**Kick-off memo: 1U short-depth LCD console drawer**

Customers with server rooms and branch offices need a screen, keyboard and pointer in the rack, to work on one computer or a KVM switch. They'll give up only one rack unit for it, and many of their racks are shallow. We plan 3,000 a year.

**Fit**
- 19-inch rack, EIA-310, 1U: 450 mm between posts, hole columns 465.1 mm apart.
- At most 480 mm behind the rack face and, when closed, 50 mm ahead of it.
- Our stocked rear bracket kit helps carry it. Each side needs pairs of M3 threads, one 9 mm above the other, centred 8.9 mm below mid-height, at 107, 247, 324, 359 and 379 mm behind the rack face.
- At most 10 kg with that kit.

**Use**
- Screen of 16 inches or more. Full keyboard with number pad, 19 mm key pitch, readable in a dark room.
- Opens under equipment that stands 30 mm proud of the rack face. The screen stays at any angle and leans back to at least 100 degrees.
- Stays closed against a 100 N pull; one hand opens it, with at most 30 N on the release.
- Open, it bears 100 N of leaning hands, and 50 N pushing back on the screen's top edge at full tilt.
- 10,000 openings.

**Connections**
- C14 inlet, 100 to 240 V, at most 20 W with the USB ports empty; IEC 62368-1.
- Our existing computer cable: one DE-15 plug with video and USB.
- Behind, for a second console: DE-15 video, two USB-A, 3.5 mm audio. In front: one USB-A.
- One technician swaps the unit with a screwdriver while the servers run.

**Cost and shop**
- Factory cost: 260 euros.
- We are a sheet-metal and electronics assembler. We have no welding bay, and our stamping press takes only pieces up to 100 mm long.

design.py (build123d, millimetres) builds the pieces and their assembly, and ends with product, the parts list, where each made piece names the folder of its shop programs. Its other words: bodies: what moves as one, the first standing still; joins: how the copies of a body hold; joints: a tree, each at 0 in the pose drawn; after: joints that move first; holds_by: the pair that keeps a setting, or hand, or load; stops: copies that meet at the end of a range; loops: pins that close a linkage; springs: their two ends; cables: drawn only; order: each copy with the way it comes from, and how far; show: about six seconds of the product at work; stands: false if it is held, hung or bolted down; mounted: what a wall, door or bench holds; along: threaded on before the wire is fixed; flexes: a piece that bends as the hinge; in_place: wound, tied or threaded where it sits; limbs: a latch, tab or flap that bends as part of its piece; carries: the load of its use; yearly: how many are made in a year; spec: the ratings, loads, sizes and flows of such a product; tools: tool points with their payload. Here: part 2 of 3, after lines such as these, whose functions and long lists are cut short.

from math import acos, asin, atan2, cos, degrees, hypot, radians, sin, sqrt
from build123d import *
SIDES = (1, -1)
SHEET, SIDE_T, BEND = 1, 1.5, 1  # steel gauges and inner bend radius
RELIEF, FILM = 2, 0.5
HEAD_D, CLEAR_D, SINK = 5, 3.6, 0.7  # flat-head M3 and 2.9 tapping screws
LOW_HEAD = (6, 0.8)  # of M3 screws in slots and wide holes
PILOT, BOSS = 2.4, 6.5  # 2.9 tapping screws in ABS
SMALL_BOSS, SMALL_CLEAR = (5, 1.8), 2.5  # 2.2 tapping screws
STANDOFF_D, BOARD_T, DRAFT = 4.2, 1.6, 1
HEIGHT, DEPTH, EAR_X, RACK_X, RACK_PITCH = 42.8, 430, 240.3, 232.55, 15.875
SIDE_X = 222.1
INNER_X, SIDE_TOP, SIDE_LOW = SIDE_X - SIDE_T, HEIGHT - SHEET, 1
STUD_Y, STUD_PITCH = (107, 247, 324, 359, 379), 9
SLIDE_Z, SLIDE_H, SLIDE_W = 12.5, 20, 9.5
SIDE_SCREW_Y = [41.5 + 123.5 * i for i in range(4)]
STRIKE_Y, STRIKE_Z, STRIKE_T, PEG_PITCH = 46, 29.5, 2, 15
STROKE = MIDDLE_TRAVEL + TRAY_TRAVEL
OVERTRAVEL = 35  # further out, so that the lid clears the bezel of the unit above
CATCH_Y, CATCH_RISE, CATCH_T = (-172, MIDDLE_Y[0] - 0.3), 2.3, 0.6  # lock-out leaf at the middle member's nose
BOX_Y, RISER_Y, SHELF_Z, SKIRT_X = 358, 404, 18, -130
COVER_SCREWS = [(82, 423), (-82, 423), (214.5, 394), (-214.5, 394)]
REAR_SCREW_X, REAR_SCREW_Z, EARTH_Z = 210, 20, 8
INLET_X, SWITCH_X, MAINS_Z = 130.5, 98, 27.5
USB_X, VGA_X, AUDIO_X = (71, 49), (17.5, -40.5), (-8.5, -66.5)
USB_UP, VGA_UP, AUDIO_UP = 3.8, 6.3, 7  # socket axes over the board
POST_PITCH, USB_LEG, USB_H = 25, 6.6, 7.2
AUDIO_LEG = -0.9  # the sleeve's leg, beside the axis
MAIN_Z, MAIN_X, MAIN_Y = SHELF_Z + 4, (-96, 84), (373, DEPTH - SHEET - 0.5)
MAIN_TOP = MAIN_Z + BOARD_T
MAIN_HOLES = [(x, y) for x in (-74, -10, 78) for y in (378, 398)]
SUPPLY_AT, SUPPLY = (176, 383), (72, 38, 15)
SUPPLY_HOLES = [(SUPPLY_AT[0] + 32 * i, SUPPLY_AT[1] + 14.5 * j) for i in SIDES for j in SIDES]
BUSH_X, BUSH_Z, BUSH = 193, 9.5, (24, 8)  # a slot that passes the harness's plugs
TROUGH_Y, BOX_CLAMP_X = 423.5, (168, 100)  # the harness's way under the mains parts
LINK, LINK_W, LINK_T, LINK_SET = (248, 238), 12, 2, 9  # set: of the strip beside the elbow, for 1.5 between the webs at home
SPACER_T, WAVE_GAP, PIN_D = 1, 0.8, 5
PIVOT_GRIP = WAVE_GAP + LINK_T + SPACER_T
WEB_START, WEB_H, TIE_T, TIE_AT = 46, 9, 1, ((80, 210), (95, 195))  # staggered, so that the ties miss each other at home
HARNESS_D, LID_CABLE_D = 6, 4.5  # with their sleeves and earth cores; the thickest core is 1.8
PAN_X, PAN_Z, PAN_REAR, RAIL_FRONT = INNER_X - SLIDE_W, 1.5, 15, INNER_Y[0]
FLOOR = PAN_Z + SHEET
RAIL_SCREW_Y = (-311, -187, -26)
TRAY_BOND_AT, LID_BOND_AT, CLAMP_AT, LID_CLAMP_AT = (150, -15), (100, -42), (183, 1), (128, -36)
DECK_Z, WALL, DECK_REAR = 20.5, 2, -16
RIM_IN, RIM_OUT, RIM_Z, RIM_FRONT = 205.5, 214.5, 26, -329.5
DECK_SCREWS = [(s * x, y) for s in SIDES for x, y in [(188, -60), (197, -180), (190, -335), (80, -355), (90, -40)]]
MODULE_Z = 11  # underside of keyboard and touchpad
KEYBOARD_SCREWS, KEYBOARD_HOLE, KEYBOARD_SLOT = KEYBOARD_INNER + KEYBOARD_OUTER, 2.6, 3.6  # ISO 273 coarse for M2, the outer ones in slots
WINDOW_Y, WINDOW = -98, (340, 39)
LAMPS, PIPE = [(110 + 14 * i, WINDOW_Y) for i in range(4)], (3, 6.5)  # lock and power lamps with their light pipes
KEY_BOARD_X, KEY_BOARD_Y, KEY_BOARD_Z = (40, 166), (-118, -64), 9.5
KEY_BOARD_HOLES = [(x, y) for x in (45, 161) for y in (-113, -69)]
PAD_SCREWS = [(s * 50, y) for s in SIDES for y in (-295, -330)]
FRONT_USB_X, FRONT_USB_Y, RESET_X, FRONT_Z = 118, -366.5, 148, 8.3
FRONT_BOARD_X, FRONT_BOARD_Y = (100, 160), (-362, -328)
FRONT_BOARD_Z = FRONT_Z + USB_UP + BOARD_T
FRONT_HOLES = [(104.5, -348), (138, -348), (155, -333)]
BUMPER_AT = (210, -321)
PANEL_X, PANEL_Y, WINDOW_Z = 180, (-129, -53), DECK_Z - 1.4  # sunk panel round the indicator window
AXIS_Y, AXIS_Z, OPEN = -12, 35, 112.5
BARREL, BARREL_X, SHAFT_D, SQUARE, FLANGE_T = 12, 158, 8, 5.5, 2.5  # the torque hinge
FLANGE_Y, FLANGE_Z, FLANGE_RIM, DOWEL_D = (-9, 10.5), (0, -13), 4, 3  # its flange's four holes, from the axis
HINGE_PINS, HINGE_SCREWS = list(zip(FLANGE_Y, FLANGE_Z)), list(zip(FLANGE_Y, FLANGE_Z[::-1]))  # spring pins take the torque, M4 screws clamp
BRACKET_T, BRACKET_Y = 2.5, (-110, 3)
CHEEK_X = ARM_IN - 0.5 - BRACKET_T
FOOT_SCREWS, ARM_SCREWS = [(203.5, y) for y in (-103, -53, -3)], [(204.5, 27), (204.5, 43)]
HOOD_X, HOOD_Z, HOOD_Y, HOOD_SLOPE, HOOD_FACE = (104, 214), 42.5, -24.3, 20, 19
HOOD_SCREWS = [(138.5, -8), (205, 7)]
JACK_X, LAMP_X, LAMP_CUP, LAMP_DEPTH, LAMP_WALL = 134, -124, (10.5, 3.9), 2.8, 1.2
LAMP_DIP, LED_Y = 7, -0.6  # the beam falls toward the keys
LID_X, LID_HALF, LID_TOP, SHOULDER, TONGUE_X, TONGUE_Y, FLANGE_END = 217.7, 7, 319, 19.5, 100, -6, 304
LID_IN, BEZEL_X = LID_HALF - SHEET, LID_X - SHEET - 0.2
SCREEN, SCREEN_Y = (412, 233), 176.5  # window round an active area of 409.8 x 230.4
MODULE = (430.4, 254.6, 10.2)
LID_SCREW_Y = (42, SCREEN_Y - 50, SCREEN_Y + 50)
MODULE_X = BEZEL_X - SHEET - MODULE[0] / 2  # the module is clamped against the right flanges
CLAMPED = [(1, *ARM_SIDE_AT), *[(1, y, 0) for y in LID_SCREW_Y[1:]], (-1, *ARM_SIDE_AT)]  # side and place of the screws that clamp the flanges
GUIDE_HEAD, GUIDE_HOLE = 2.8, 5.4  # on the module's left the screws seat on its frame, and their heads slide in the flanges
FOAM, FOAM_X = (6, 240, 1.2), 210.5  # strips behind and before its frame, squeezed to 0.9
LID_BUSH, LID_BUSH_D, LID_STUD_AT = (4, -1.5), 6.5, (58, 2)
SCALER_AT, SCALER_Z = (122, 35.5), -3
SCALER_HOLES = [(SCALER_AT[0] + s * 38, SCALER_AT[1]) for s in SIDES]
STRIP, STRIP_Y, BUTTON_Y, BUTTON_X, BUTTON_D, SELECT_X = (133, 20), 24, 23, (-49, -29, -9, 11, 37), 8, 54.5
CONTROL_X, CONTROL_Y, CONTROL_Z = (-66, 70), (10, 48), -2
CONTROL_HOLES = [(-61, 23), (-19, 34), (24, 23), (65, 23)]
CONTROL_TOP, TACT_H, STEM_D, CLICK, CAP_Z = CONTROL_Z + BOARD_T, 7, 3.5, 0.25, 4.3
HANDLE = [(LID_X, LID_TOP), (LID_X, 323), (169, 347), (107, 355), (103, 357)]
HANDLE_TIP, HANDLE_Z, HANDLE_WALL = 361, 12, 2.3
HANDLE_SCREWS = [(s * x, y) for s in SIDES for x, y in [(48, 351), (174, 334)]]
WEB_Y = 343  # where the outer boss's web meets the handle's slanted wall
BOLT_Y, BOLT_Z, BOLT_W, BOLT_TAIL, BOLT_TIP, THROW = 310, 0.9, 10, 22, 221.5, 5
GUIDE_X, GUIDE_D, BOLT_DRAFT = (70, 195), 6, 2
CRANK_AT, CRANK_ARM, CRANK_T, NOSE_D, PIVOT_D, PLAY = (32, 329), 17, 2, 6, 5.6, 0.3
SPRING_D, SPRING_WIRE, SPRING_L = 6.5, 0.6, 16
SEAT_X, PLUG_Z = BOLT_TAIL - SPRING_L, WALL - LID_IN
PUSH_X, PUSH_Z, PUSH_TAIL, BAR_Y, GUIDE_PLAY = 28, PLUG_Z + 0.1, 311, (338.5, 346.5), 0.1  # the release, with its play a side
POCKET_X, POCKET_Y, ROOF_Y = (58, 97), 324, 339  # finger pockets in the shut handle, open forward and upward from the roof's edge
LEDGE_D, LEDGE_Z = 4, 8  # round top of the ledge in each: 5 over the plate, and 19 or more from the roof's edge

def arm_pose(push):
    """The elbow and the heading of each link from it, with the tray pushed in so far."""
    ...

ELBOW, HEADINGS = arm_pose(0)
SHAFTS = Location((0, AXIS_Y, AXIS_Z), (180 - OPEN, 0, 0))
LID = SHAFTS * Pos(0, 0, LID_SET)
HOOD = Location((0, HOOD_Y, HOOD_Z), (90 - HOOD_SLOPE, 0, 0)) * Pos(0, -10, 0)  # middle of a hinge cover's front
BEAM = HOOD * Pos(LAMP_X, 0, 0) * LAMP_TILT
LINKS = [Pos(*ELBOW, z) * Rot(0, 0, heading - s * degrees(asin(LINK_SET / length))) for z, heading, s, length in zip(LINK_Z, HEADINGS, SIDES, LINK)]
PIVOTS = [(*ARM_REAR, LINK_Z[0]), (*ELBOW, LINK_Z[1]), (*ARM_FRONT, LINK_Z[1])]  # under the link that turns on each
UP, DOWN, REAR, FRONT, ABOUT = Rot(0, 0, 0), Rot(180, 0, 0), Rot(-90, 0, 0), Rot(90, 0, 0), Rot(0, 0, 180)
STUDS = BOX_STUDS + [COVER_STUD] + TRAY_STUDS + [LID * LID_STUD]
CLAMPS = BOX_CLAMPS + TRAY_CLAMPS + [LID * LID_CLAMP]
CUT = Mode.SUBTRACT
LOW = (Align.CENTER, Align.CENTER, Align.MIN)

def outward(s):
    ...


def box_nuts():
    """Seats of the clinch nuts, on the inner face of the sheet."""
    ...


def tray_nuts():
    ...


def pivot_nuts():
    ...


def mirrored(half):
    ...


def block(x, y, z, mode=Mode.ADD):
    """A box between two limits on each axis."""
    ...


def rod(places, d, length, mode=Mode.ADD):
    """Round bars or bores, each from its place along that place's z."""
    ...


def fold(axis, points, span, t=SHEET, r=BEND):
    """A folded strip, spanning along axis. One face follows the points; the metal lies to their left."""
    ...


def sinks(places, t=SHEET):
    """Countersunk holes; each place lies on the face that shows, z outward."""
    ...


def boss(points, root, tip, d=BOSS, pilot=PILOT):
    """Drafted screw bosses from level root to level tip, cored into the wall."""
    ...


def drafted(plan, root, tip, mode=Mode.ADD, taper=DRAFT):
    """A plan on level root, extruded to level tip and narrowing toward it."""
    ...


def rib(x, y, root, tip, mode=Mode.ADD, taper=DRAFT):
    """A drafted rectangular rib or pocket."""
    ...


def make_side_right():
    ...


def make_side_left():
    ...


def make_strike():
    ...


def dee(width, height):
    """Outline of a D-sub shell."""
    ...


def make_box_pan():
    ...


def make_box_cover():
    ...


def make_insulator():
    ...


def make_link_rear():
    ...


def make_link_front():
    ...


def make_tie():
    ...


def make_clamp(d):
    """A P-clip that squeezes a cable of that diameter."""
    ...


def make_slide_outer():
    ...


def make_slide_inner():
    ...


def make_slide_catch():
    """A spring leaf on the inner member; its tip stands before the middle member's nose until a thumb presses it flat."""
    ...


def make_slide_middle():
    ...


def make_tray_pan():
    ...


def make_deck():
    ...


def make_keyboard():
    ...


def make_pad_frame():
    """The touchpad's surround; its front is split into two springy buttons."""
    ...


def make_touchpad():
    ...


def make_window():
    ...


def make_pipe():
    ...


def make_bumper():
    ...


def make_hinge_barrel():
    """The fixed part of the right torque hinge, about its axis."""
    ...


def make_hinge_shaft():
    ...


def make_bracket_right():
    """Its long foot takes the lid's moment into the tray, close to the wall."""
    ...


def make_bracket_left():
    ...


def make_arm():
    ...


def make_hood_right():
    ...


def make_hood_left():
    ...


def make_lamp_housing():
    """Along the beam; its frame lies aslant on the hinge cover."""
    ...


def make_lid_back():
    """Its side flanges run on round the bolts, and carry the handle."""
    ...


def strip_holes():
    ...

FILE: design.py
def make_bezel():
    flat = BEZEL_X - BEND - SHEET
    with BuildPart() as bezel:
        add(fold("y", mirrored([(BEZEL_X, BEND - LID_IN), (BEZEL_X, LID_HALF)]), (SHOULDER, FLANGE_END)))
        block((-flat, flat), (FLANGE_END, LID_TOP), (LID_IN, LID_HALF))
        block((-LID_X, LID_X), (FLANGE_END + RELIEF, LID_TOP), (LID_IN, LID_HALF))
        block((5 - LID_X, LID_X - 5), (LID_TOP, LID_TOP + 2), (LID_IN, LID_HALF))  # lip under the handle plate
        add(fold("x", [(SHOULDER, LID_HALF), (TONGUE_Y, LID_HALF), (TONGUE_Y, -LID_IN)], (2 - TONGUE_X, TONGUE_X - 2), r=3))
        add(fold("y", [(TONGUE_X, -LID_IN), (TONGUE_X, LID_HALF), (-TONGUE_X, LID_HALF), (-TONGUE_X, -LID_IN)], (TONGUE_Y + 5, SHOULDER - RELIEF)))
        block((TONGUE_X - SHEET, TONGUE_X), [LID_BUSH[0] + s * LID_BUSH_D / 2 for s in SIDES], (-LID_IN, LID_BUSH[1] + LID_BUSH_D / 2), CUT)  # open notch for the cable
        with BuildSketch(Plane.XY.offset(LID_IN)):
            with Locations((0, SCREEN_Y)):
                Rectangle(*SCREEN)
            add(strip_holes())
        extrude(amount=SHEET, mode=CUT)
        rod([Pos(s * BEZEL_X, y, z) * outward(-s) for s, y, z in CLAMPED], CLEAR_D, SHEET, CUT)
        rod([Pos(-BEZEL_X, y, 0) * outward(1) for y in LID_SCREW_Y[1:]], GUIDE_HOLE, SHEET, CUT)
    return bezel.part


def make_overlay():
    with BuildPart() as overlay:
        with BuildSketch():
            with Locations((0, STRIP_Y)):
                RectangleRounded(*STRIP, 2)
            add(strip_holes(), mode=CUT)
        extrude(amount=FILM)
    return overlay.part

def make_button():
    with BuildPart() as button:
        Cylinder(BUTTON_D / 2 + 1.2, 1.6, align=LOW)  # 0.5 short of the bezel, so that the switch rests free
        Cylinder(BUTTON_D / 2, 4.5, align=LOW)
        fillet(button.edges().sort_by(Axis.Z)[-1], 0.8)
        Cylinder(STEM_D / 2 - 0.015, TACT_H - CAP_Z, align=LOW, mode=CUT)  # pushed onto the switch's stem
    return button.part


def make_lcd():
    with BuildPart() as lcd:
        with Locations((0, SCREEN_Y)):
            Box(*MODULE)
        rod([Pos(s * MODULE[0] / 2, y, 0) * outward(-s) for s in SIDES for y in LID_SCREW_Y[1:]], 3, 4, CUT)
    return lcd.part


def make_foam():
    with BuildPart() as foam:
        Box(*FOAM)
    return foam.part


def make_scaler():
    with BuildPart() as scaler:
        Box(84, 26, BOARD_T, align=LOW)
        Box(62, 22, 6, align=LOW)
        rod([(x - SCALER_AT[0], 0, 0) for x, _ in SCALER_HOLES], 3.2, BOARD_T, CUT)
    return scaler.part


def handle_plan(inset=0):
    with BuildSketch() as plan:
        with BuildLine():
            Polyline(*[(-x, y) for x, y in reversed(HANDLE)], *HANDLE)
            ThreePointArc(HANDLE[-1], (0, HANDLE_TIP), (-HANDLE[-1][0], HANDLE[-1][1]))
        make_face()
        if inset:
            with Locations((0, LID_TOP - 5)):
                Rectangle(2 * LID_X, 10)
            offset(amount=-inset, kind=Kind.INTERSECTION)
    return plan.face()


def handle_front(x):
    """The front of the handle's arched middle."""
    return HANDLE_TIP - (HANDLE_TIP - HANDLE[-1][1]) * (x / HANDLE[-1][0]) ** 2


def make_pocket_mouths():
    with BuildPart() as mouths:
        for s in SIDES:
            rib([s * x for x in POCKET_X], (ROOF_Y, HANDLE_TIP + 2), -LID_HALF, LEDGE_Z, taper=0.6)
    return mouths.part


def make_handle():
    roof, floor, plug, under, thin = WALL - LID_HALF, PLUG_Z, FLANGE_END + 0.3, HANDLE_Z - SHEET, 1.5
    flat = LID_X - BEND - SHEET
    with BuildPart() as handle:
        extrude(Pos(0, 0, roof) * handle_plan(), amount=-WALL)
        drafted(handle_plan(), roof, HANDLE_Z, taper=0.6)
        drafted(handle_plan(HANDLE_WALL - 0.3), HANDLE_Z, roof, CUT, 0.6)
        block((-flat, flat), (plug, LID_TOP + WALL), (-LID_IN, floor))  # plug between the lid's flanges
        rib((-PUSH_X - 0.3, PUSH_X + 0.3), (HANDLE_TIP - 9, HANDLE_TIP + 2), HANDLE_Z, floor, CUT, 0.6)  # the release's opening
        for s in SIDES:
            rib((s * (SEAT_X - WALL), s * SEAT_X), (BOLT_Y - BOLT_W / 2, BOLT_Y + BOLT_W / 2), floor, LID_IN, taper=0.6)  # spring's seat, and the release's rear guide
            block((s * (PUSH_X + GUIDE_PLAY), s * (PUSH_X + 1.8)), (BAR_Y[1] + 0.1, HANDLE_TIP - 1.5), (roof, roof + 3))  # its front guide
            block((s * (PUSH_X - 6), s * (PUSH_X - 6 - thin)), (LID_TOP, HANDLE_TIP - 1.5), (roof, floor))  # its runner
            inner, outer = POCKET_X[0] + 0.3, POCKET_X[1] - 0.3
            rib((s * (inner - thin), s * inner), (POCKET_Y - thin, HANDLE_TIP - 2.2), roof, under, taper=0.6)
            rib((s * outer, s * (outer + thin)), (POCKET_Y - thin, HANDLE_TIP - 4.8), roof, under, taper=0.6)
            rib((s * (inner - 1), s * (outer + 1)), (POCKET_Y - thin, POCKET_Y), roof, under, taper=0.6)
            for (x, y), wall in zip(HANDLE_SCREWS, (inner - thin / 2, outer + thin / 2)):  # webs brace the bosses, so that roof and plate bend as one beam
                rib((s * x, s * wall), (y - thin / 2, y + thin / 2), roof, under - 0.5, taper=0.6)
            x, y = HANDLE_SCREWS[1]
            rib((s * x - thin / 2, s * x + thin / 2), (y, WEB_Y), roof, under - 0.5, taper=0.6)
        add(make_pocket_mouths(), mode=CUT)
        fillet(handle.edges().filter_by(Axis.X).filter_by_position(Axis.Y, ROOF_Y - 0.1, ROOF_Y + 0.1).filter_by(lambda edge: edge.length > 10), 0.9)
        for s in SIDES:  # the fingers hook behind the ledge to pull, and lift the lid by the roof
            start, end = [Vector(s * x, handle_front(x) - LEDGE_D / 2 - 0.3, LEDGE_Z) for x in (POCKET_X[0] - 0.5, POCKET_X[1] + 0.5)]
            with BuildSketch(Plane(start, x_dir=(0, 0, 1), z_dir=end - start)):
                Circle(LEDGE_D / 2)
                Rectangle(under - LEDGE_Z, LEDGE_D, align=(Align.MIN, Align.CENTER))
            extrude(amount=(end - start).length)
        guides = mirrored([(x, BOLT_Y) for x in GUIDE_X])
        boss(guides, floor, LID_IN, GUIDE_D - 0.3, 0)
        with Locations([(x, y, -LID_IN) for x, y in guides]):
            Cone(PILOT / 2 + 0.05, PILOT / 2 - 0.06, 10, align=LOW, mode=CUT)
        boss(HANDLE_SCREWS, roof, under)
        pivots = mirrored([CRANK_AT])
        with Locations([(x, y, roof) for x, y in pivots]):
            with PolarLocations(0, 2, 45, 180):
                Box(10, 1.4, BOLT_Z - CRANK_T / 2 - 0.1 - roof, align=LOW)
        boss(pivots, roof, BOLT_Z + CRANK_T / 2 + 0.2, PIVOT_D - 0.1)
    return handle.part


def make_handle_plate():
    with BuildPart() as plate:
        add(fold("x", [(HANDLE_TIP, HANDLE_Z), (LID_TOP, HANDLE_Z), (LID_TOP, LID_HALF)], (5 - LID_X, LID_X - 5)))
        with BuildSketch():
            with Locations((0, HANDLE_TIP)):  # tongue under the release
                Rectangle(2 * PUSH_X, 20)
            add(handle_plan(0.2), mode=Mode.INTERSECT)
            add(handle_plan(HANDLE_WALL))
        extrude(amount=HANDLE_Z, mode=Mode.INTERSECT)
        sinks([Pos(x, y, HANDLE_Z) for x, y in HANDLE_SCREWS])
    return plate.part

def make_release():
    """A push bar, flush in the handle's front, guided there and by its tail between the springs' seats."""
    wall, bottom, face, nose = 1.8, HANDLE_Z - SHEET - 0.2, HANDLE_TIP - 0.3, CRANK_AT[0] + CRANK_ARM
    tail, shoulder, gap, level = SEAT_X - WALL - GUIDE_PLAY, BOLT_Y + BOLT_W / 2 + THROW, (NOSE_D + PLAY) / 2, PUSH_Z + 1.8
    fork_x, fork_y = (nose - 3.5, nose + 4), CRANK_AT[1] - gap - wall
    with BuildPart() as release:
        with BuildSketch(Plane.XY.offset(PUSH_Z)):
            Polygon(*mirrored([(tail, PUSH_TAIL), (tail, shoulder), (SEAT_X + 2, shoulder), (PUSH_X - 4, BAR_Y[0]), (fork_x[0], BAR_Y[0]), (fork_x[0], fork_y),
                               (fork_x[1], fork_y), (fork_x[1], BAR_Y[1]), (PUSH_X, BAR_Y[1]), (PUSH_X, face)]), align=None)
        extrude(amount=wall)
        rib((-PUSH_X, PUSH_X), (BAR_Y[1], face), level, bottom)
        rib((-0.7, 0.7), (PUSH_TAIL, BAR_Y[1] + 1), level, LID_IN - 0.2, taper=0.6)
        for s in SIDES:  # a fork for each crank
            for j in SIDES:
                rib([s * x for x in fork_x], (CRANK_AT[1] + j * gap, CRANK_AT[1] + j * (gap + wall)), level, BOLT_Z + 2, taper=0.6)
        rib((wall - PUSH_X, PUSH_X - wall), (BAR_Y[1] + wall, face - wall), PUSH_Z, bottom - wall, CUT)
    return release.part


def make_crank():
    with BuildPart() as crank:
        with BuildSketch() as lever:
            Circle(6)
            with PolarLocations(CRANK_ARM / 2, 2, 270, 180):
                Rectangle(CRANK_ARM, 3.6)
            with PolarLocations(CRANK_ARM, 2, 270, 180):
                Circle(NOSE_D / 2)
            fillet(lever.vertices().filter_by(lambda v: 3 < abs(v.X - v.Y) < CRANK_ARM + 1), 1)
            Circle(PIVOT_D / 2 + 0.15, mode=CUT)
        extrude(amount=CRANK_T)
    return crank.part


def make_bolt():
    half, head = BOLT_W / 2, LID_X - 9
    with BuildPart() as bolt:
        with BuildSketch():
            with Locations(((BOLT_TAIL + head + 1) / 2, 0)):
                Rectangle(head + 1 - BOLT_TAIL, BOLT_W)
            with Locations([(x + (THROW + PLAY) / 2, 0) for x in GUIDE_X]):
                SlotCenterToCenter(THROW + PLAY, GUIDE_D + PLAY, mode=CUT)
            with Locations((CRANK_AT[0], CRANK_AT[1] - CRANK_ARM - BOLT_Y + 3)):
                SlotCenterToCenter(6, NOSE_D + PLAY, rotation=90, mode=CUT)
        extrude(amount=1.5, both=True, taper=BOLT_DRAFT)
        with BuildSketch():
            Polygon((head, -half), (LID_X, -half), (BOLT_TIP, half - 2.5), (BOLT_TIP, half), (head, half), align=None)
        extrude(amount=3, both=True, taper=DRAFT)
        for x in (BOLT_TAIL + 1.25, GUIDE_X[1] - 10):  # runners between the plug and the bezel
            for s in SIDES:
                rib((x - 1.25, x + 1.25), (-half, half), 0, s * (BOLT_Z + LID_IN - WALL - 0.1), taper=BOLT_DRAFT)
        rod([Pos(BOLT_TAIL + 1, 0, 0) * outward(-1)], 4, 10)
    return bolt.part


def make_spring():
    with BuildPart() as spring:
        Cylinder(SPRING_D / 2, SPRING_L, align=LOW)
        Cylinder(SPRING_D / 2 - SPRING_WIRE, SPRING_L, align=LOW, mode=CUT)
    return spring.part


# ---------------------------------------------------------------- boards and electric parts

def make_board(x, y, holes, legs=(), clear=3.2):
    """A bare board with its screw holes, and the holes for its sockets' legs."""
    with BuildPart() as board:
        block(x, y, (0, BOARD_T))
        rod([(*hole, 0) for hole in holes], clear, BOARD_T, CUT)
        for *at, d in legs:
            rod([(*at, 0)], d, BOARD_T, CUT)
    return board.part


def make_main_board():
    legs = [(x + s * POST_PITCH / 2, DEPTH - 5.9, 3.2) for x in VGA_X for s in SIDES] + [(x + s * USB_LEG, DEPTH - 10.3, 2.3) for x in USB_X for s in SIDES]
    return make_board(MAIN_X, MAIN_Y, MAIN_HOLES, legs + [(x + AUDIO_LEG + i, DEPTH - j, 2) for x in AUDIO_X for i, j in [(0, 4), (2, 6.4), (2, 11.9)]])


def make_key_board():
    return make_board(KEY_BOARD_X, KEY_BOARD_Y, KEY_BOARD_HOLES, clear=SMALL_CLEAR)


def make_control_board():
    return make_board(CONTROL_X, CONTROL_Y, CONTROL_HOLES, [(SELECT_X + s * 4.1, BUTTON_Y, 1.5) for s in SIDES])


def make_front_board():
    """It hangs face down, turned about y."""
    return make_board([-x for x in FRONT_BOARD_X], FRONT_BOARD_Y, [(-x, y) for x, y in FRONT_HOLES],
                      [(s * USB_LEG - FRONT_USB_X, FRONT_USB_Y + 9.3, 2.3) for s in SIDES], SMALL_CLEAR)


def make_usb():
    """USB-A socket for a 12 x 4.5 plug; sockets stand on z = 0 and face +y."""
    with BuildPart() as usb:
        block((-7.2, 7.2), (-13, 1), (0, USB_H))
        block((-6.25, 6.25), (-8, 1), (USB_UP - 2.55, USB_UP + 2.55), CUT)
        block((-5.5, 5.5), (-8, 0.5), (USB_UP + 0.1, USB_UP + 1.95))
    return usb.part


def make_vga():
    """DE-15 socket with 4-40 threads."""
    with BuildPart() as vga:
        block((-15.4, 15.4), (-12, 0), (0, 2 * VGA_UP))
        with BuildSketch(Plane((0, 0, VGA_UP), x_dir=(1, 0, 0), z_dir=(0, -1, 0))):
            add(dee(17.5, 7.9))
        extrude(amount=-6.2)
        rod([Pos(2.29 * (i - 2) + (0.57 if j else -0.57), 6.2, VGA_UP + 1.98 * j) * FRONT for i in range(5) for j in (-1, 0, 1)], 1.1, 5, CUT)
        rod([Pos(s * POST_PITCH / 2, 0, VGA_UP) * FRONT for s in SIDES], 2.85, 6, CUT)
    return vga.part


def make_jack_post():
    with BuildPart() as post:
        with BuildSketch():
            RegularPolygon(2.38, 6, major_radius=False)
            Circle(1.42, mode=CUT)
        extrude(amount=4.8)
        Cylinder(2, 0.8, align=LOW)
        rod([DOWN], 2.85, 5)
    return post.part


def make_audio():
    with BuildPart() as jack:
        block((AUDIO_LEG - 4, AUDIO_LEG + 4.2), (-14, 0), (0, AUDIO_UP + 5))
        rod([Pos(0, 0, AUDIO_UP) * REAR], 6, 3)
        rod([Pos(0, 3, AUDIO_UP) * FRONT], 3.6, 15, CUT)
    return jack.part


def make_service_jack():
    with BuildPart() as jack:
        Cylinder(4, 0.6, align=LOW)
        rod([DOWN], 6.4, 14)
        with Locations(Pos(0, 0, -SHEET) * DOWN):
            Cone(3.6, 3.2, 2.5, align=LOW)
        rod([Pos(0, 0, 0.6) * DOWN], 3.6, 14, CUT)
    return jack.part


def make_inlet():
    """IEC 60320 C14; the panel's face is z = 0 and the earth pin lies toward -y."""
    with BuildPart() as inlet:
        with BuildSketch():
            RectangleRounded(31, 24, 2)
        extrude(amount=2.5)
        block((-13.6, 13.6), (-9.85, 9.85), (-17, 0))
        with BuildSketch(Plane.XZ):
            Polygon((14.3, -SHEET), (-14.3, -SHEET), (-13.6, -6), (13.6, -6), align=None)
        extrude(amount=4, both=True)
        with BuildSketch(Plane.XY.offset(2.5)) as mouth:
            Rectangle(24.25, 16.3)
            chamfer(mouth.vertices().group_by(Axis.Y)[0], 4.5)
        extrude(amount=-18, mode=CUT)
        for x, y, length in [(7, 2, 12), (-7, 2, 12), (0, -2, 15)]:
            block((x - 1, x + 1), (y - 2, y + 2), (-16, length - 15.5))
            block((x - 0.4, x + 0.4), (y - 2.4, y + 2.4), (-24, -16))
    return inlet.part


def make_rocker():
    with BuildPart() as rocker:
        Box(21, 15, 2, align=LOW)
        block((-9.5, 9.5), (-6.35, 6.35), (-11, 0))
        with BuildSketch(Plane.XZ):
            Polygon((-8.3, 2), (8.3, 2), (8.3, 5), (0, 3.4), (-8.3, 3), align=None)
            Polygon((10.1, -SHEET), (-10.1, -SHEET), (-9.5, -6), (9.5, -6), align=None)
        extrude(amount=5, both=True)
        for s in SIDES:
            block((s * 3.1, s * 3.9), (-2.4, 2.4), (-17, -11))
    return rocker.part


def make_supply():
    with BuildPart() as supply:
        Box(*SUPPLY[:2], BOARD_T, align=LOW)
        Box(SUPPLY[0] - 16, SUPPLY[1] - 4, SUPPLY[2], align=LOW)
        Box(SUPPLY[0], 16, 9, align=LOW)
        rod([(x - SUPPLY_AT[0], y - SUPPLY_AT[1], 0) for x, y in SUPPLY_HOLES], 3.2, BOARD_T, CUT)
    return supply.part


def make_tact_body():
    with BuildPart() as body:
        Box(6, 6, 3.5, align=LOW)
        rod([(0, 0, 2 - CLICK)], STEM_D + 0.1, 2, CUT)
    return body.part


def make_tact_stem():
    with BuildPart() as stem:
        rod([(0, 0, 2)], STEM_D, TACT_H - 2)
    return stem.part


def make_selector():
    with BuildPart() as selector:
        Box(8.6, 4.3, 4.7, align=LOW)
        block((-2, 0), (-1, 1), (0, 8.4))
    return selector.part


def make_led():
    with BuildPart() as led:
        Cylinder(1.5, 5.1, align=LOW)
        fillet(led.edges().sort_by(Axis.Z)[-1], 1.4)
        Cylinder(1.9, 1, align=LOW)
        block((-1.5, 1.5), (-0.25, 0.25), (-4, 0))
    return led.part


# ---------------------------------------------------------------- fasteners

def recess(top, depth):
    with Locations((0, 0, top)), PolarLocations(0, 2, 0, 180):
        Box(2.8, 0.7, 2 * depth, mode=CUT)


def make_flat_screw(d, length):
    with BuildPart() as screw:
        rod([DOWN], d, length)
        with Locations(DOWN):
            Cone(HEAD_D / 2, CLEAR_D / 2, SINK, align=LOW)
        recess(0, 0.7)
    return screw.part


def make_pan_screw(d, length, head, height):
    with BuildPart() as screw:
        Cylinder(head / 2, height, align=LOW)
        fillet(screw.edges().sort_by(Axis.Z)[-1], height / 2)
        rod([DOWN], d, length)
        recess(height, height / 2)
    return screw.part


def make_guide_screw():
    with BuildPart() as screw:
        Cylinder(HEAD_D / 2, GUIDE_HEAD, align=LOW)
        rod([DOWN], 3, 3)
        recess(GUIDE_HEAD, 1.4)
    return screw.part


def make_ring(bore, outside, height):
    with BuildPart() as ring:
        Cylinder(outside / 2, height, align=LOW)
        Cylinder(bore / 2, height, align=LOW, mode=CUT)
    return ring.part


def make_clinch_nut():
    with BuildPart() as nut:
        Cylinder(3.15, 1.5, align=LOW)
        rod([DOWN], STANDOFF_D, 0.9)
        Hole(1.5)
    return nut.part


def make_nut(d, flats, height):
    with BuildPart() as nut:
        with BuildSketch():
            RegularPolygon(flats / 2, 6, major_radius=False)
            Circle(d / 2, mode=CUT)
        extrude(amount=height)
    return nut.part


def make_stud(d, length):
    with BuildPart() as stud:
        Cylinder(d / 2, length, align=LOW)
    return stud.part


def make_lug():
    with BuildPart() as lug:
        Cylinder(4, 0.8, align=LOW)
        block((-14, -3), (-2, 2), (0, 0.8))
        block((-14, -8), (-2, 2), (0, 4))
        Hole(2.15)
    return lug.part


def make_pivot():
    """Its shoulder seats on the sheet, so that only the wave washer presses on the link."""
    with BuildPart() as pivot:
        Cylinder(5, 1, align=LOW)
        rod([DOWN], PIN_D, PIVOT_GRIP)
        rod([DOWN], 3, PIVOT_GRIP + 3)
        recess(1, 1.5)
    return pivot.part


def make_grommet(length, width, bore):
    """For a slot, or a round hole if it is as long as wide."""
    with BuildPart() as grommet:
        for rim, level, height in [(2.4, -1, 1), (0, 0, SHEET), (2.4, SHEET, 1)]:
            with BuildSketch(Plane.XY.offset(level)):
                SlotOverall(length + rim, width + rim) if length > width else Circle((width + rim) / 2)
            extrude(amount=height)
        Hole(bore / 2)
    return grommet.part


if __name__ == "__main__":
    m3, long_m3, st, clinch = make_flat_screw(3, 4), make_flat_screw(3, 5), make_flat_screw(2.9, 8), make_clinch_nut()
    pan_m3, pan_st, small_st = make_pan_screw(3, 5, 5.6, 2.4), make_pan_screw(2.9, 6.5, 5.5, 2.4), make_pan_screw(2.2, 6.5, 4.2, 1.8)
    pan_m2, strike_screw, hood_post = make_pan_screw(2, 5, 4, 1.6), make_flat_screw(3, SIDE_T + STRIKE_T), make_nut(3, 5.5, HOOD_Z - SHEET - FLOOR)
    pan_m4, spring_pin = make_pan_screw(4, 6, 8, 3.1), make_ring(1.8, DOWEL_D + 0.04, FLANGE_T + BRACKET_T)
    foot_screw, back_screw, guide_screw = make_pan_screw(3, 4, *LOW_HEAD), make_pan_screw(3, 5, *LOW_HEAD), make_guide_screw()
    post4, post5, washer = make_ring(3, STANDOFF_D, 4), make_ring(3, STANDOFF_D, 5), make_ring(3.2, 7, 0.5)
    spacer, wave, lock_nut = make_ring(5.3, 10, SPACER_T), make_ring(5.3, 10, 0.5), make_nut(3, 5.5, 4)
    stud, toothed, lug, nut, clamp_stud = make_stud(4, 10), make_ring(4.3, 8, 0.8), make_lug(), make_nut(4, 7, 3.2), make_stud(3, 8)
    outer, middle, inner, catch, strike, tie = make_slide_outer(), make_slide_middle(), make_slide_inner(), make_slide_catch(), make_strike(), make_tie()
    barrel, shaft, arm, harness_clamp, lid_clamp = make_hinge_barrel(), make_hinge_shaft(), make_arm(), make_clamp(HARNESS_D), make_clamp(LID_CABLE_D)
    bolt, crank, spring, bumper, pipe = make_bolt(), make_crank(), make_spring(), make_bumper(), make_pipe()
    usb, vga, audio, jack_post, pivot = make_usb(), make_vga(), make_audio(), make_jack_post(), make_pivot()
    button, tact, stem, foam = make_button(), make_tact_body(), make_tact_stem(), make_foam()
    panel = DEPTH - SHEET
    assembly = Compound(children=[
        Location() * make_side_right(),  # Right side-1
        Location() * make_side_left(),  # Left side-1
        *[Pos(s * INNER_X, y, SLIDE_Z + j * STUD_PITCH / 2) * outward(s) * post4 for s in SIDES for y in STUD_Y for j in SIDES],  # Bracket standoff
        *[Plane.YZ.offset(x).location * strike for x in (INNER_X - STRIKE_T, -INNER_X)],  # Strike

        *[Pos(s * SIDE_X, STRIKE_Y, STRIKE_Z) * outward(s) * strike_screw for s in SIDES],  # Strike screw
        Location() * make_box_pan(),  # Box pan-1
        Location() * make_box_cover(),  # Box cover-1
        *[Pos(s * SIDE_X, SIDE_SCREW_Y[3], SLIDE_Z) * outward(s) * m3 for s in SIDES],  # Box screw
        *[Pos(s * REAR_SCREW_X, DEPTH, REAR_SCREW_Z) * REAR * m3 for s in SIDES],  # Rear screw
        *[Pos(x, y, HEIGHT) * m3 for x, y in COVER_SCREWS],  # Cover screw
        *[Pos(x, y, SHELF_Z) * post4 for x, y in MAIN_HOLES + SUPPLY_HOLES],  # Box standoff
        *[seat * clinch for seat in box_nuts()],  # Box nut
        Pos(REAR_SCREW_X, panel, EARTH_Z) * FRONT * clinch,  # Bonding nut-1
        *[place * stud for place in STUDS],  # Earth stud
        *[place * Pos(0, 0, SHEET) * toothed for place in STUDS],  # Toothed washer
        *[place * Pos(0, 0, SHEET + 0.8) * lug for place in STUDS],  # Earth lug
        *[place * Pos(0, 0, SHEET + 1.6) * nut for place in STUDS],  # Earth nut
        *[place * clamp_stud for place in CLAMPS],  # Clamp stud
        *[place * Pos(0, 0, SHEET) * harness_clamp for place in CLAMPS[:3]],  # Harness clamp
        *[place * Pos(0, 0, SHEET) * lid_clamp for place in CLAMPS[3:]],  # Lid cable clamp
        *[place * Pos(0, 0, SHEET + 2) * lock_nut for place in CLAMPS],  # Clamp nut
        Pos(INLET_X, DEPTH, MAINS_Z) * FRONT * Rot(0, 180, 0) * make_inlet(),  # Mains inlet-1
        Pos(SWITCH_X, DEPTH, MAINS_Z) * REAR * Rot(0, 0, 90) * make_rocker(),  # Mains switch-1
        Pos(0, 0, SHELF_Z + SHEET) * make_insulator(),  # Insulator-1
        Pos(*SUPPLY_AT, MAIN_Z) * make_supply(),  # Power supply-1
        Pos(0, 0, MAIN_Z) * make_main_board(),  # Main board-1
        *[Pos(x, y, MAIN_TOP) * pan_m3 for x, y in MAIN_HOLES + SUPPLY_HOLES],  # Board screw
        *[Pos(x, panel, MAIN_TOP) * usb for x in USB_X],  # USB socket
        Pos(VGA_X[0], panel, MAIN_TOP) * vga,  # Video socket-1
        Pos(VGA_X[1], panel, MAIN_TOP) * vga,  # Computer socket-1
        *[Pos(x + s * POST_PITCH / 2, DEPTH, MAIN_TOP + VGA_UP) * REAR * jack_post for x in VGA_X for s in SIDES],  # Jack post
        *[Pos(x, panel, MAIN_TOP) * audio for x in AUDIO_X],  # Audio socket
        Pos(BUSH_X, RISER_Y, BUSH_Z) * REAR * make_grommet(*BUSH, HARNESS_D - 0.2),  # Box grommet-1
        *[Pos(s * INNER_X, 0, SLIDE_Z) * outward(-s) * outer for s in SIDES],  # Slide outer
        *[Pos(s * INNER_X, 0, SLIDE_Z) * outward(-s) * middle for s in SIDES],  # Slide middle
        *[Pos(s * PAN_X, 0, SLIDE_Z) * outward(s) * inner for s in SIDES],  # Slide inner
        *[Pos(s * PAN_X, 0, SLIDE_Z) * outward(s) * catch for s in SIDES],  # Slide catch
        *[Pos(s * SIDE_X, y, SLIDE_Z) * outward(s) * m3 for s in SIDES for y in SIDE_SCREW_Y[:3]],  # Slide screw
        *[Pos(s * (PAN_X + 1), y, SLIDE_Z) * outward(s) * long_m3 for s in SIDES for y in RAIL_SCREW_Y],  # Tray screw
        LINKS[0] * make_link_rear(),  # Rear link-1
        LINKS[1] * make_link_front(),  # Front link-1
        *[place * Pos(at, 0, 0) * turn * tie for place, ties, turn in zip(LINKS, TIE_AT, (UP, ABOUT)) for at in ties],  # Cable tie
        *[Pos(x, y, z + LINK_T) * spacer for x, y, z in PIVOTS],  # Arm washer
        *[Pos(x, y, z - WAVE_GAP) * wave for x, y, z in PIVOTS],  # Wave washer
        *[Pos(x, y, z - WAVE_GAP) * DOWN * pivot for x, y, z in PIVOTS],  # Pivot screw
        *[seat * clinch for seat in pivot_nuts()],  # Pivot nut
        Location() * make_tray_pan(),  # Tray pan-1
        *[seat * clinch for seat in tray_nuts()],  # Tray nut
        Location() * make_deck(),  # Deck-1
        *[Pos(x, y, PAN_Z) * DOWN * st for x, y in DECK_SCREWS],  # Deck screw
        Location() * make_keyboard(),  # Keyboard-1
        *[Pos(x, y, MODULE_Z - WALL) * DOWN * pan_m2 for x, y in KEYBOARD_SCREWS],  # Keyboard screw
        Location() * make_pad_frame(),  # Touchpad frame-1
        Location() * make_touchpad(),  # Touchpad-1
        *[Pos(x, y, MODULE_Z) * DOWN * small_st for x, y in PAD_SCREWS],  # Module screw
        Pos(0, 0, KEY_BOARD_Z) * make_key_board(),  # Keyboard controller-1
        *[Pos(x, y, KEY_BOARD_Z) * DOWN * small_st for x, y in KEY_BOARD_HOLES],  # Controller screw

        Pos(0, 0, FRONT_BOARD_Z) * Rot(0, 180, 0) * make_front_board(),  # Front board-1
        Pos(FRONT_USB_X, FRONT_USB_Y, FRONT_BOARD_Z - BOARD_T) * DOWN * usb,  # USB socket-3
        *[Pos(x, y, FRONT_BOARD_Z - BOARD_T) * DOWN * small_st for x, y in FRONT_HOLES],  # Front screw
        Pos(0, WINDOW_Y, WINDOW_Z) * make_window(),  # Indicator window-1
        *[Pos(x, y, WINDOW_Z) * pipe for x, y in LAMPS],  # Light pipe
        *[Pos(x, y, RIM_Z) * bumper for x, y in mirrored([BUMPER_AT])],  # Bumper
        Location() * make_bracket_right(),  # Right hinge bracket-1
        Location() * make_bracket_left(),  # Left hinge bracket-1
        *[Pos(x, y, PAN_Z) * DOWN * foot_screw for x, y in mirrored(FOOT_SCREWS)],  # Foot screw
        Pos(0, AXIS_Y, AXIS_Z) * barrel,  # Right hinge barrel-1
        Pos(0, AXIS_Y, AXIS_Z) * barrel.mirror(Plane.YZ),  # Left hinge barrel-1
        *[Pos(s * (CHEEK_X - FLANGE_T), AXIS_Y + y, AXIS_Z + z) * outward(s) * spring_pin for s in SIDES for y, z in HINGE_PINS],  # Hinge pin
        *[Pos(s * (CHEEK_X - FLANGE_T), AXIS_Y + y, AXIS_Z + z) * outward(-s) * pan_m4 for s in SIDES for y, z in HINGE_SCREWS],  # Hinge screw
        *[Pos(x, y, FLOOR) * hood_post for x, y in mirrored(HOOD_SCREWS[:1])],  # Hood post
        *[Pos(x, y, PAN_Z) * DOWN * m3 for x, y in mirrored(HOOD_SCREWS[:1])],  # Post screw
        Location() * make_hood_right(),  # Right hinge cover-1
        Location() * make_hood_left(),  # Left hinge cover-1
        *[Pos(x, y, HOOD_Z) * m3 for x, y in mirrored(HOOD_SCREWS)],  # Hood screw
        HOOD * Pos(JACK_X, 0, 0) * make_service_jack(),  # Service jack-1
        BEAM * make_lamp_housing(),  # Lamp housing-1
        BEAM * Pos(0, LED_Y, -LAMP_DEPTH - 1) * make_led(),  # Keyboard lamp-1
        SHAFTS * shaft,  # Right hinge shaft-1
        SHAFTS * shaft.mirror(Plane.YZ),  # Left hinge shaft-1
        *[SHAFTS * Rot(0, 90 - 90 * s, 0) * arm for s in SIDES],  # Hinge arm
        LID * make_lid_back(),  # Lid back-1
        LID * make_bezel(),  # Bezel-1
        LID * Pos(TONGUE_X, *LID_BUSH) * outward(-1) * make_grommet(LID_BUSH_D, LID_BUSH_D, LID_CABLE_D - 0.2),  # Lid grommet-1
        LID * Pos(MODULE_X, 0, 0) * make_lcd(),  # LCD module-1
        *[LID * Pos(s * FOAM_X, SCREEN_Y, j * (FOAM[2] / 2 - LID_IN)) * foam for j in SIDES for s in SIDES],  # LCD pad
        *[LID * Pos(x, y, -LID_HALF) * DOWN * back_screw for x, y in mirrored(ARM_SCREWS)],  # Back screw
        *[LID * Pos(s * LID_X, y, z) * outward(s) * long_m3 for s, y, z in CLAMPED],  # Bezel screw
        *[LID * Pos(MODULE_X - MODULE[0] / 2, y, 0) * outward(-1) * guide_screw for y in LID_SCREW_Y[1:]],  # Guide screw
        *[LID * Pos(x, y, -LID_HALF) * post4 for x, y in SCALER_HOLES],  # Scaler standoff
        *[LID * Pos(x, y, -LID_HALF) * post5 for x, y in CONTROL_HOLES],  # Control standoff
        LID * Pos(*SCALER_AT, SCALER_Z) * make_scaler(),  # Scaler-1
        LID * Pos(0, 0, CONTROL_Z) * make_control_board(),  # Control board-1
        *[LID * Pos(x, y, z + BOARD_T) * pan_m3 for holes, z in [(SCALER_HOLES, SCALER_Z), (CONTROL_HOLES, CONTROL_Z)] for x, y in holes],  # Lid board screw
        *[LID * Pos(x, BUTTON_Y, CONTROL_TOP) * tact for x in BUTTON_X],  # Tact switch
        *[LID * Pos(x, BUTTON_Y, CONTROL_TOP) * stem for x in BUTTON_X],  # Tact stem
        *[LID * Pos(x, BUTTON_Y, CONTROL_TOP + CAP_Z) * button for x in BUTTON_X[:4]],  # Menu button
        LID * Pos(BUTTON_X[4], BUTTON_Y, CONTROL_TOP + CAP_Z) * button,  # Power button-1
        LID * Pos(SELECT_X, BUTTON_Y, CONTROL_TOP) * make_selector(),  # Firmware switch-1
        LID * Pos(0, 0, LID_HALF) * make_overlay(),  # Overlay-1
        LID * make_handle(),  # Handle-1
        *[LID * Pos(s * x, BOLT_Y, -LID_HALF) * DOWN * st for s in SIDES for x in GUIDE_X],  # Handle screw
        LID * make_handle_plate(),  # Handle plate-1
        *[LID * Pos(x, y, HANDLE_Z) * st for x, y in HANDLE_SCREWS],  # Plate screw
        LID * make_release(),  # Release-1
        *[LID * Pos(s * CRANK_AT[0], CRANK_AT[1], BOLT_Z - CRANK_T / 2) * Rot(0, 0, 45 * s - 45) * crank for s in SIDES],  # Crank
        *[LID * Pos(x, y, BOLT_Z + CRANK_T / 2 + 0.2) * washer for x, y in mirrored([CRANK_AT])],  # Crank washer
        *[LID * Pos(x, y, BOLT_Z + CRANK_T / 2 + 0.7) * pan_st for x, y in mirrored([CRANK_AT])],  # Crank screw
        *[LID * Pos(0, BOLT_Y, BOLT_Z) * Rot(0, 90 - 90 * s, 0) * bolt for s in SIDES],  # Lock bolt
        *[LID * Pos(s * SEAT_X, BOLT_Y, BOLT_Z) * outward(s) * spring for s in SIDES],  # Bolt spring
    ])


def copies(name, count, first=1):
    return [f"{name}-{i}" for i in range(first, first + count)]


def put(names, way=(0, 0, 1), travel=45):
    return {"put": names.split(", ") if isinstance(names, str) else names, "from": way, "travel": travel}


def both_sides(name, each=1):
    """Copies that come from the right, then their mates from the left."""
    return [put(copies(name, each, 1 + i * each), (s, 0, 0), 30) for i, s in enumerate(SIDES)]


def pivot_set(i):
    return [f"{name}-{i}" for name in ("Pivot nut", "Arm washer", "Wave washer", "Pivot screw")]


def pin_pivot(i):
    return [put(name, BELOW) for name in pivot_set(i)[2:]]


def earth_sets(count, first=1):
    """Studs, then what goes onto them, in its order."""
    return [copies(name, count, first) for name in ("Earth stud", "Toothed washer", "Earth lug", "Earth nut")]


def earthing(count, first, inside, outside):
    studs, *rest = earth_sets(count, first)
    return [put(studs, outside, 15)] + [put(names, inside, 15) for names in rest]


def arm_turns(push):
    """How far the rear link and the elbow have turned, with the tray pushed in so far."""
    rear, front = [now - drawn for now, drawn in zip(arm_pose(push)[1], HEADINGS)]
    return -rear, front - rear


def on_lid(x, y, z):
    return tuple((LID * Pos(x, y, z)).position)


def made(folder, material, finish, **more):
    return {"folder": folder, "material": material, "finish": finish, **more}


def bought(name, finish="zinc steel", material="steel", **more):
    return {"bought": name, "finish": finish, "material": material, **more}


def thread(start, end, d=3, pitch=0.5, male=False):
    return {"male": male, "d": d, "pitch": pitch, "from": start, "to": end}


def flat_m3(length, kind="with locking patch"):
    return bought(f"flat undercut-head screw M3x{length}, head 5, {kind}", threads=[thread((0, 0, -SINK), (0, 0, -length), male=True)])


def patched(name, length, d=3, pitch=0.5):
    return bought(f"{name}, with locking patch", threads=[thread((0, 0, 0), (0, 0, -length), d, pitch, True)])


def cable(d, *stations, finish="black rubber"):
    return {"d": d, "finish": finish, "through": [list(station) for station in stations]}


def on_link(i, along, aside=LINK_SET - 3.8, drop=3.2):
    """A point of the harness, as a rule in the lee of a link's web."""
    return ("rear link", "front link")[i], tuple((LINKS[i] * Pos(along, SIDES[i] * aside, -drop)).position), tuple(LINKS[i].x_axis.direction * -SIDES[i])


def at_lug(body, stud, s=1):
    """The end of an earth lug's barrel, heading out of it (1) or into it (-1)."""
    return body, tuple((stud * Pos(-14, 0, SHEET + 2.8)).position), tuple(stud.x_axis.direction * -s)


def in_lid(x, y, z, way):
    return "lid", on_lid(x, y, z), tuple(Vector(on_lid(*way)) - Vector(on_lid(0, 0, 0)))


STEEL, BLACK, PLASTIC = "steel DC01", "#2b2b2d paint", "#2e2e30 plastic"
SLIDE = "three-member ball slide 20 x 9.5 x 345, over-travel 368, 20 kg a pair, with end stops and lock-out"
HINGE = "flange-mount friction torque hinge 4 N m, hardened, with stop, dowel holes and square shaft end"
TACT = "tact switch 6 x 6 x 7, 1.6 N, 12 V 50 mA"
FLAT_ST = bought("flat undercut-head tapping screw 2.9x8, head 5", threads=[thread((0, 0, -SINK), (0, 0, -8), 2.9, -1.1, True)])
LID_UP = (0, cos(radians(180 - OPEN)), sin(radians(180 - OPEN)))
LID_DOWN = (0, -LID_UP[1], -LID_UP[2])
FACE, BACK = (0, -LID_UP[2], LID_UP[1]), (0, LID_UP[2], -LID_UP[1])
HOOD_OUT = (0, -cos(radians(HOOD_SLOPE)), sin(radians(HOOD_SLOPE)))
BEAM_OUT = tuple(BEAM.z_axis.direction)
ABOVE, BELOW, AHEAD, BEHIND, RIGHT, LEFT = (0, 0, 1), (0, 0, -1), (0, -1, 0), (0, 1, 0), (1, 0, 0), (-1, 0, 0)
TABS_Y, KEY_PLUG_Z, KEY_PLUG_Y = DEPTH - 23, KEY_BOARD_Z + BOARD_T + 2, KEY_BOARD_Y[1] - 2
BYPASS_X = (186, 189)  # the touchpad's and the front board's cables, between the bead's end and the deck's boss
ARM_RANGE, ELBOW_RANGE = zip(arm_turns(-OVERTRAVEL), arm_turns(STROKE))
CATCH_PRESS = degrees(atan2(CATCH_RISE - 0.1, CATCH_Y[1] - CATCH_Y[0]))
SWING = degrees(asin(THROW / CRANK_ARM))
BUTTONS = copies("Menu button", 4) + ["Power button-1"]
HANDS = ("right", "left")
FREED = {"lid": OPEN, **{f"{hand} catch": CATCH_PRESS for hand in HANDS}}

# In a braided sleeve: three 75 ohm coaxes and two screened USB pairs, two syncs, four power cores and the earth core
SLEEVE = [
    *[("frame", (x, TROUGH_Y, SIDE_LOW + SHEET + 4), RIGHT) for x in sorted(BOX_CLAMP_X)], ("frame", (BUSH_X, RISER_Y, BUSH_Z), AHEAD),
    on_link(0, LINK[0] - 9, drop=5), on_link(0, TIE_AT[0][1]), on_link(0, TIE_AT[0][0]), on_link(0, 10, 26, 5),
    on_link(1, 10, 19), on_link(1, TIE_AT[1][0]), on_link(1, TIE_AT[1][1]), on_link(1, LINK[1] - 9, drop=5), ("tray", (*CLAMP_AT, FLOOR + 4), AHEAD)]
TO_TROUGH = [("frame", (-130, 408, 22), (0, 4, -3)), ("frame", (-106, TROUGH_Y, 6), RIGHT)]
# Into the lid: the same coaxes and syncs, two power cores, two switch lines and the earth core
LID_SLEEVE = [("tray", (*LID_CLAMP_AT, FLOOR + 3.2), BEHIND), ("tray", (124, -13, 21), (-2, 2, 4)),
              in_lid(TONGUE_X + 3, *LID_BUSH, LEFT), in_lid(TONGUE_X - 10, LID_BUSH[0], 3.2 - LID_IN, LEFT)]

product = {
    "name": "1U short-depth LCD console drawer",
    "yearly": 3000,
    "stands": False,
    "mounted": ["Right side-1", "Left side-1"],
    "pieces": {
        **{name: made(name.lower().replace(" ", "_"), STEEL, BLACK) for name in (
            "Right side", "Left side", "Box pan", "Box cover", "Tray pan", "Right hinge cover", "Left hinge cover", "Lid back", "Bezel", "Handle plate")},
        **{name: made(name.lower().replace(" ", "_"), STEEL, "zinc steel") for name in ("Strike", "Rear link", "Front link", "Crank")},
        **{f"{hand.title()} hinge bracket": made(f"{hand}_hinge_bracket", STEEL, BLACK) for hand in HANDS},
        "Hinge arm": made("hinge_arm", "cast steel", "blackened steel"),
        **{name: made(name.lower().replace(" ", "_"), "ABS V0", PLASTIC) for name in ("Deck", "Handle", "Release", "Lamp housing")},
        **{name: made(name.lower().replace(" ", "_"), "FR4", "green") for name in ("Main board", "Keyboard controller", "Control board", "Front board")},
        "Touchpad frame": made("touchpad_frame", "ABS", "#c9cac8 plastic"),
        "Menu button": made("button", "PC", "#77787a plastic"),
        "Power button": made("button", "PC", "#d8dadc plastic"),  # opal, so that its lamp shines through
        "Lock bolt": made("lock_bolt", "zinc", "nickel"),
        "Bolt spring": made("bolt_spring", "stainless steel 304", "stainless steel"),
        "Indicator window": made("indicator_window", "PC", "#55524a plastic"),
        "Overlay": made("overlay", "PC", "#dde3ea plastic"),
        "Insulator": made("insulator", "PC V0", "black plastic"),
        "Slide outer": bought(SLIDE, grams=85, threads=[thread((0, y, 0), (0, y, 2.1)) for y in SIDE_SCREW_Y[:3]]),
        "Slide middle": bought(SLIDE, grams=110),
        "Slide inner": bought(SLIDE, grams=80),
        "Slide catch": bought(SLIDE, "blackened steel", "spring steel", grams=1),
        **{f"{hand.title()} hinge {part}": bought(f"{hand}-hand {HINGE}", "blackened steel") for hand in HANDS for part in ("barrel", "shaft")},
        "Hood post": bought("hexagon spacer M3 x 39, tapped through", threads=[thread((0, 0, 0), (0, 0, HOOD_Z - SHEET - FLOOR))]),
        "LCD module": bought("18.5-inch TFT module 1366 x 768, LED backlight, 12 V 9 W", "#1b1d1a plastic", "glass", grams=1400,
                             threads=[thread((s * MODULE[0] / 2, y, 0), (s * (MODULE[0] / 2 - 4), y, 0)) for s in SIDES for y in LID_SCREW_Y[1:]]),
        "Scaler": bought("VGA to LVDS panel controller with backlight driver, 12 V 1.5 W", "green", "FR4", grams=25),
        "Keyboard": bought("105-key scissor keyboard module, membrane matrix", "#262627 plastic", "ABS", grams=260,
                           threads=[thread((x, y, MODULE_Z), (x, y, MODULE_Z + 4), 2, 0.4) for x, y in KEYBOARD_SCREWS]),
        "Touchpad": bought("PS/2 touchpad module with two click switches, 5 V 4 mA", "#38383a plastic", "ABS", grams=25),
        "Power supply": bought("open-frame power supply 100-240 V to 12 V 25 W with fuse", "green", "FR4", grams=65),
        "Mains inlet": bought("IEC 60320 C14 snap-in inlet 250 V 10 A", "black plastic", "PA6 V0", grams=12),
        "Mains switch": bought("snap-in rocker switch 19 x 13, 250 V 6 A", "black plastic", "PA6 V0", grams=4),
        "USB socket": bought("USB-A socket, right-angle", "nickel", "brass", grams=2),
        # The computer's socket is a combined video and USB one in a DE-15 shell
        **{name: bought("DE-15 socket, right-angle", colour, "brass", grams=8,
                        threads=[thread((s * POST_PITCH / 2, 0, VGA_UP), (s * POST_PITCH / 2, -6, VGA_UP), 2.85, 0.635) for s in SIDES])
           for name, colour in [("Video socket", "#2f5fb3 plastic"), ("Computer socket", "#d9b916 plastic")]},
        "Jack post": bought("D-sub jack post 4-40", "nickel", "brass", threads=[thread((0, 0, 0), (0, 0, -5), 2.85, 0.635, True)]),
        "Audio socket": bought("3.5 mm stereo socket, right-angle", "#8fbf6a plastic", "brass", grams=2),
        "Service jack": bought("3.5 mm snap-in panel socket", "black plastic", "PA6", grams=2),
        "Keyboard lamp": {"bought": "LED 3", "finish": "clear"},  # white, with a beam of 100 degrees
        "Light pipe": bought("press-in light pipe 3 x 6.5", "clear", "PC"),
        "Firmware switch": bought("slide switch SPDT 8.6 x 4.3, 12 V 0.1 A", "black plastic", "brass", grams=0.5),
        "Tact switch": bought(TACT, "black plastic", "brass", grams=0.3),
        "Tact stem": bought(TACT, "black plastic", "PA6", grams=0.1),
        "Bumper": bought("self-adhesive rubber bumper 12 x 6 x 1.6", "black rubber", "rubber"),
        "LCD pad": bought("self-adhesive polyurethane foam strip 6 x 1.2, 240 long", "black rubber", "foam"),
        "Box grommet": bought("split rubber grommet for a 24 x 8 slot", "black rubber", "rubber"),
        "Lid grommet": bought("split rubber grommet for a 6.5 hole", "black rubber", "rubber"),
        "Cable tie": bought("cable tie 2.5 x 100", "black plastic", "PA6", flexible=True),
        "Harness clamp": bought("nylon P-clip for a 6 cable", "black plastic", "PA6"),
        "Lid cable clamp": bought("nylon P-clip for a 4.5 cable", "black plastic", "PA6"),
        "Clamp stud": {"bought": "STUD M3x8"}, "Clamp nut": {"bought": "ISO10511 M3"},
        "Earth lug": bought("crimp ring terminal M4", "tin", "copper"),
        "Toothed washer": bought("toothed lock washer DIN 6798 A4.3"),
        "Earth stud": {"bought": "STUD M4x10"}, "Earth nut": {"bought": "ISO4032 M4"}, "Bonding nut": {"bought": "CLINCH M3"},
        "Box nut": {"bought": "CLINCH M3"}, "Tray nut": {"bought": "CLINCH M3"},
        "Bracket standoff": {"bought": "STANDOFF M3x4", "finish": "blackened steel"},
        "Box standoff": {"bought": "STANDOFF M3x4"}, "Scaler standoff": {"bought": "STANDOFF M3x4"}, "Control standoff": {"bought": "STANDOFF M3x5"},
        "Pivot screw": bought("low-head shoulder screw M3, shoulder 5 x 3.8, with locking patch", threads=[thread((0, 0, -PIVOT_GRIP), (0, 0, -PIVOT_GRIP - 3), male=True)]),
        "Arm washer": {"bought": "NYLON M5"}, "Wave washer": {"bought": "DIN137 M5"}, "Pivot nut": {"bought": "CLINCH M3"}, "Crank washer": {"bought": "ISO7089 M3"},
        **{f"{name} screw": flat_m3(4, "serrated to bite for the earth") for name in ("Box", "Rear", "Cover")},
        **{f"{name} screw": flat_m3(4) for name in ("Slide", "Post", "Hood")},
        **{f"{name} screw": flat_m3(5) for name in ("Tray", "Bezel")},
        "Strike screw": flat_m3(SIDE_T + STRIKE_T), "Keyboard screw": {"bought": "ISO7045 M2x5"},
        **{f"{name} screw": FLAT_ST for name in ("Deck", "Handle", "Plate")},
        **{f"{name} screw": {"bought": "ISO7045 M3x5"} for name in ("Board", "Lid board")},
        "Hinge screw": patched("pan-head screw ISO 7045 M4x6", 6, 4, 0.7), "Hinge pin": bought("slotted spring pin ISO 8752 3x5", "blackened steel", "spring steel"),
        "Foot screw": patched("ultra-low-head screw M3x4, head 6 x 0.8", 4), "Back screw": patched("ultra-low-head screw M3x5, head 6 x 0.8", 5),
        "Guide screw": patched("cheese-head guide screw M3x3, head 5 x 2.8", 3),
        **{f"{name} screw": {"bought": "TAPPING 2.2x6.5"} for name in ("Module", "Controller", "Front")},
        "Crank screw": {"bought": "TAPPING 2.9x6.5"},
    },
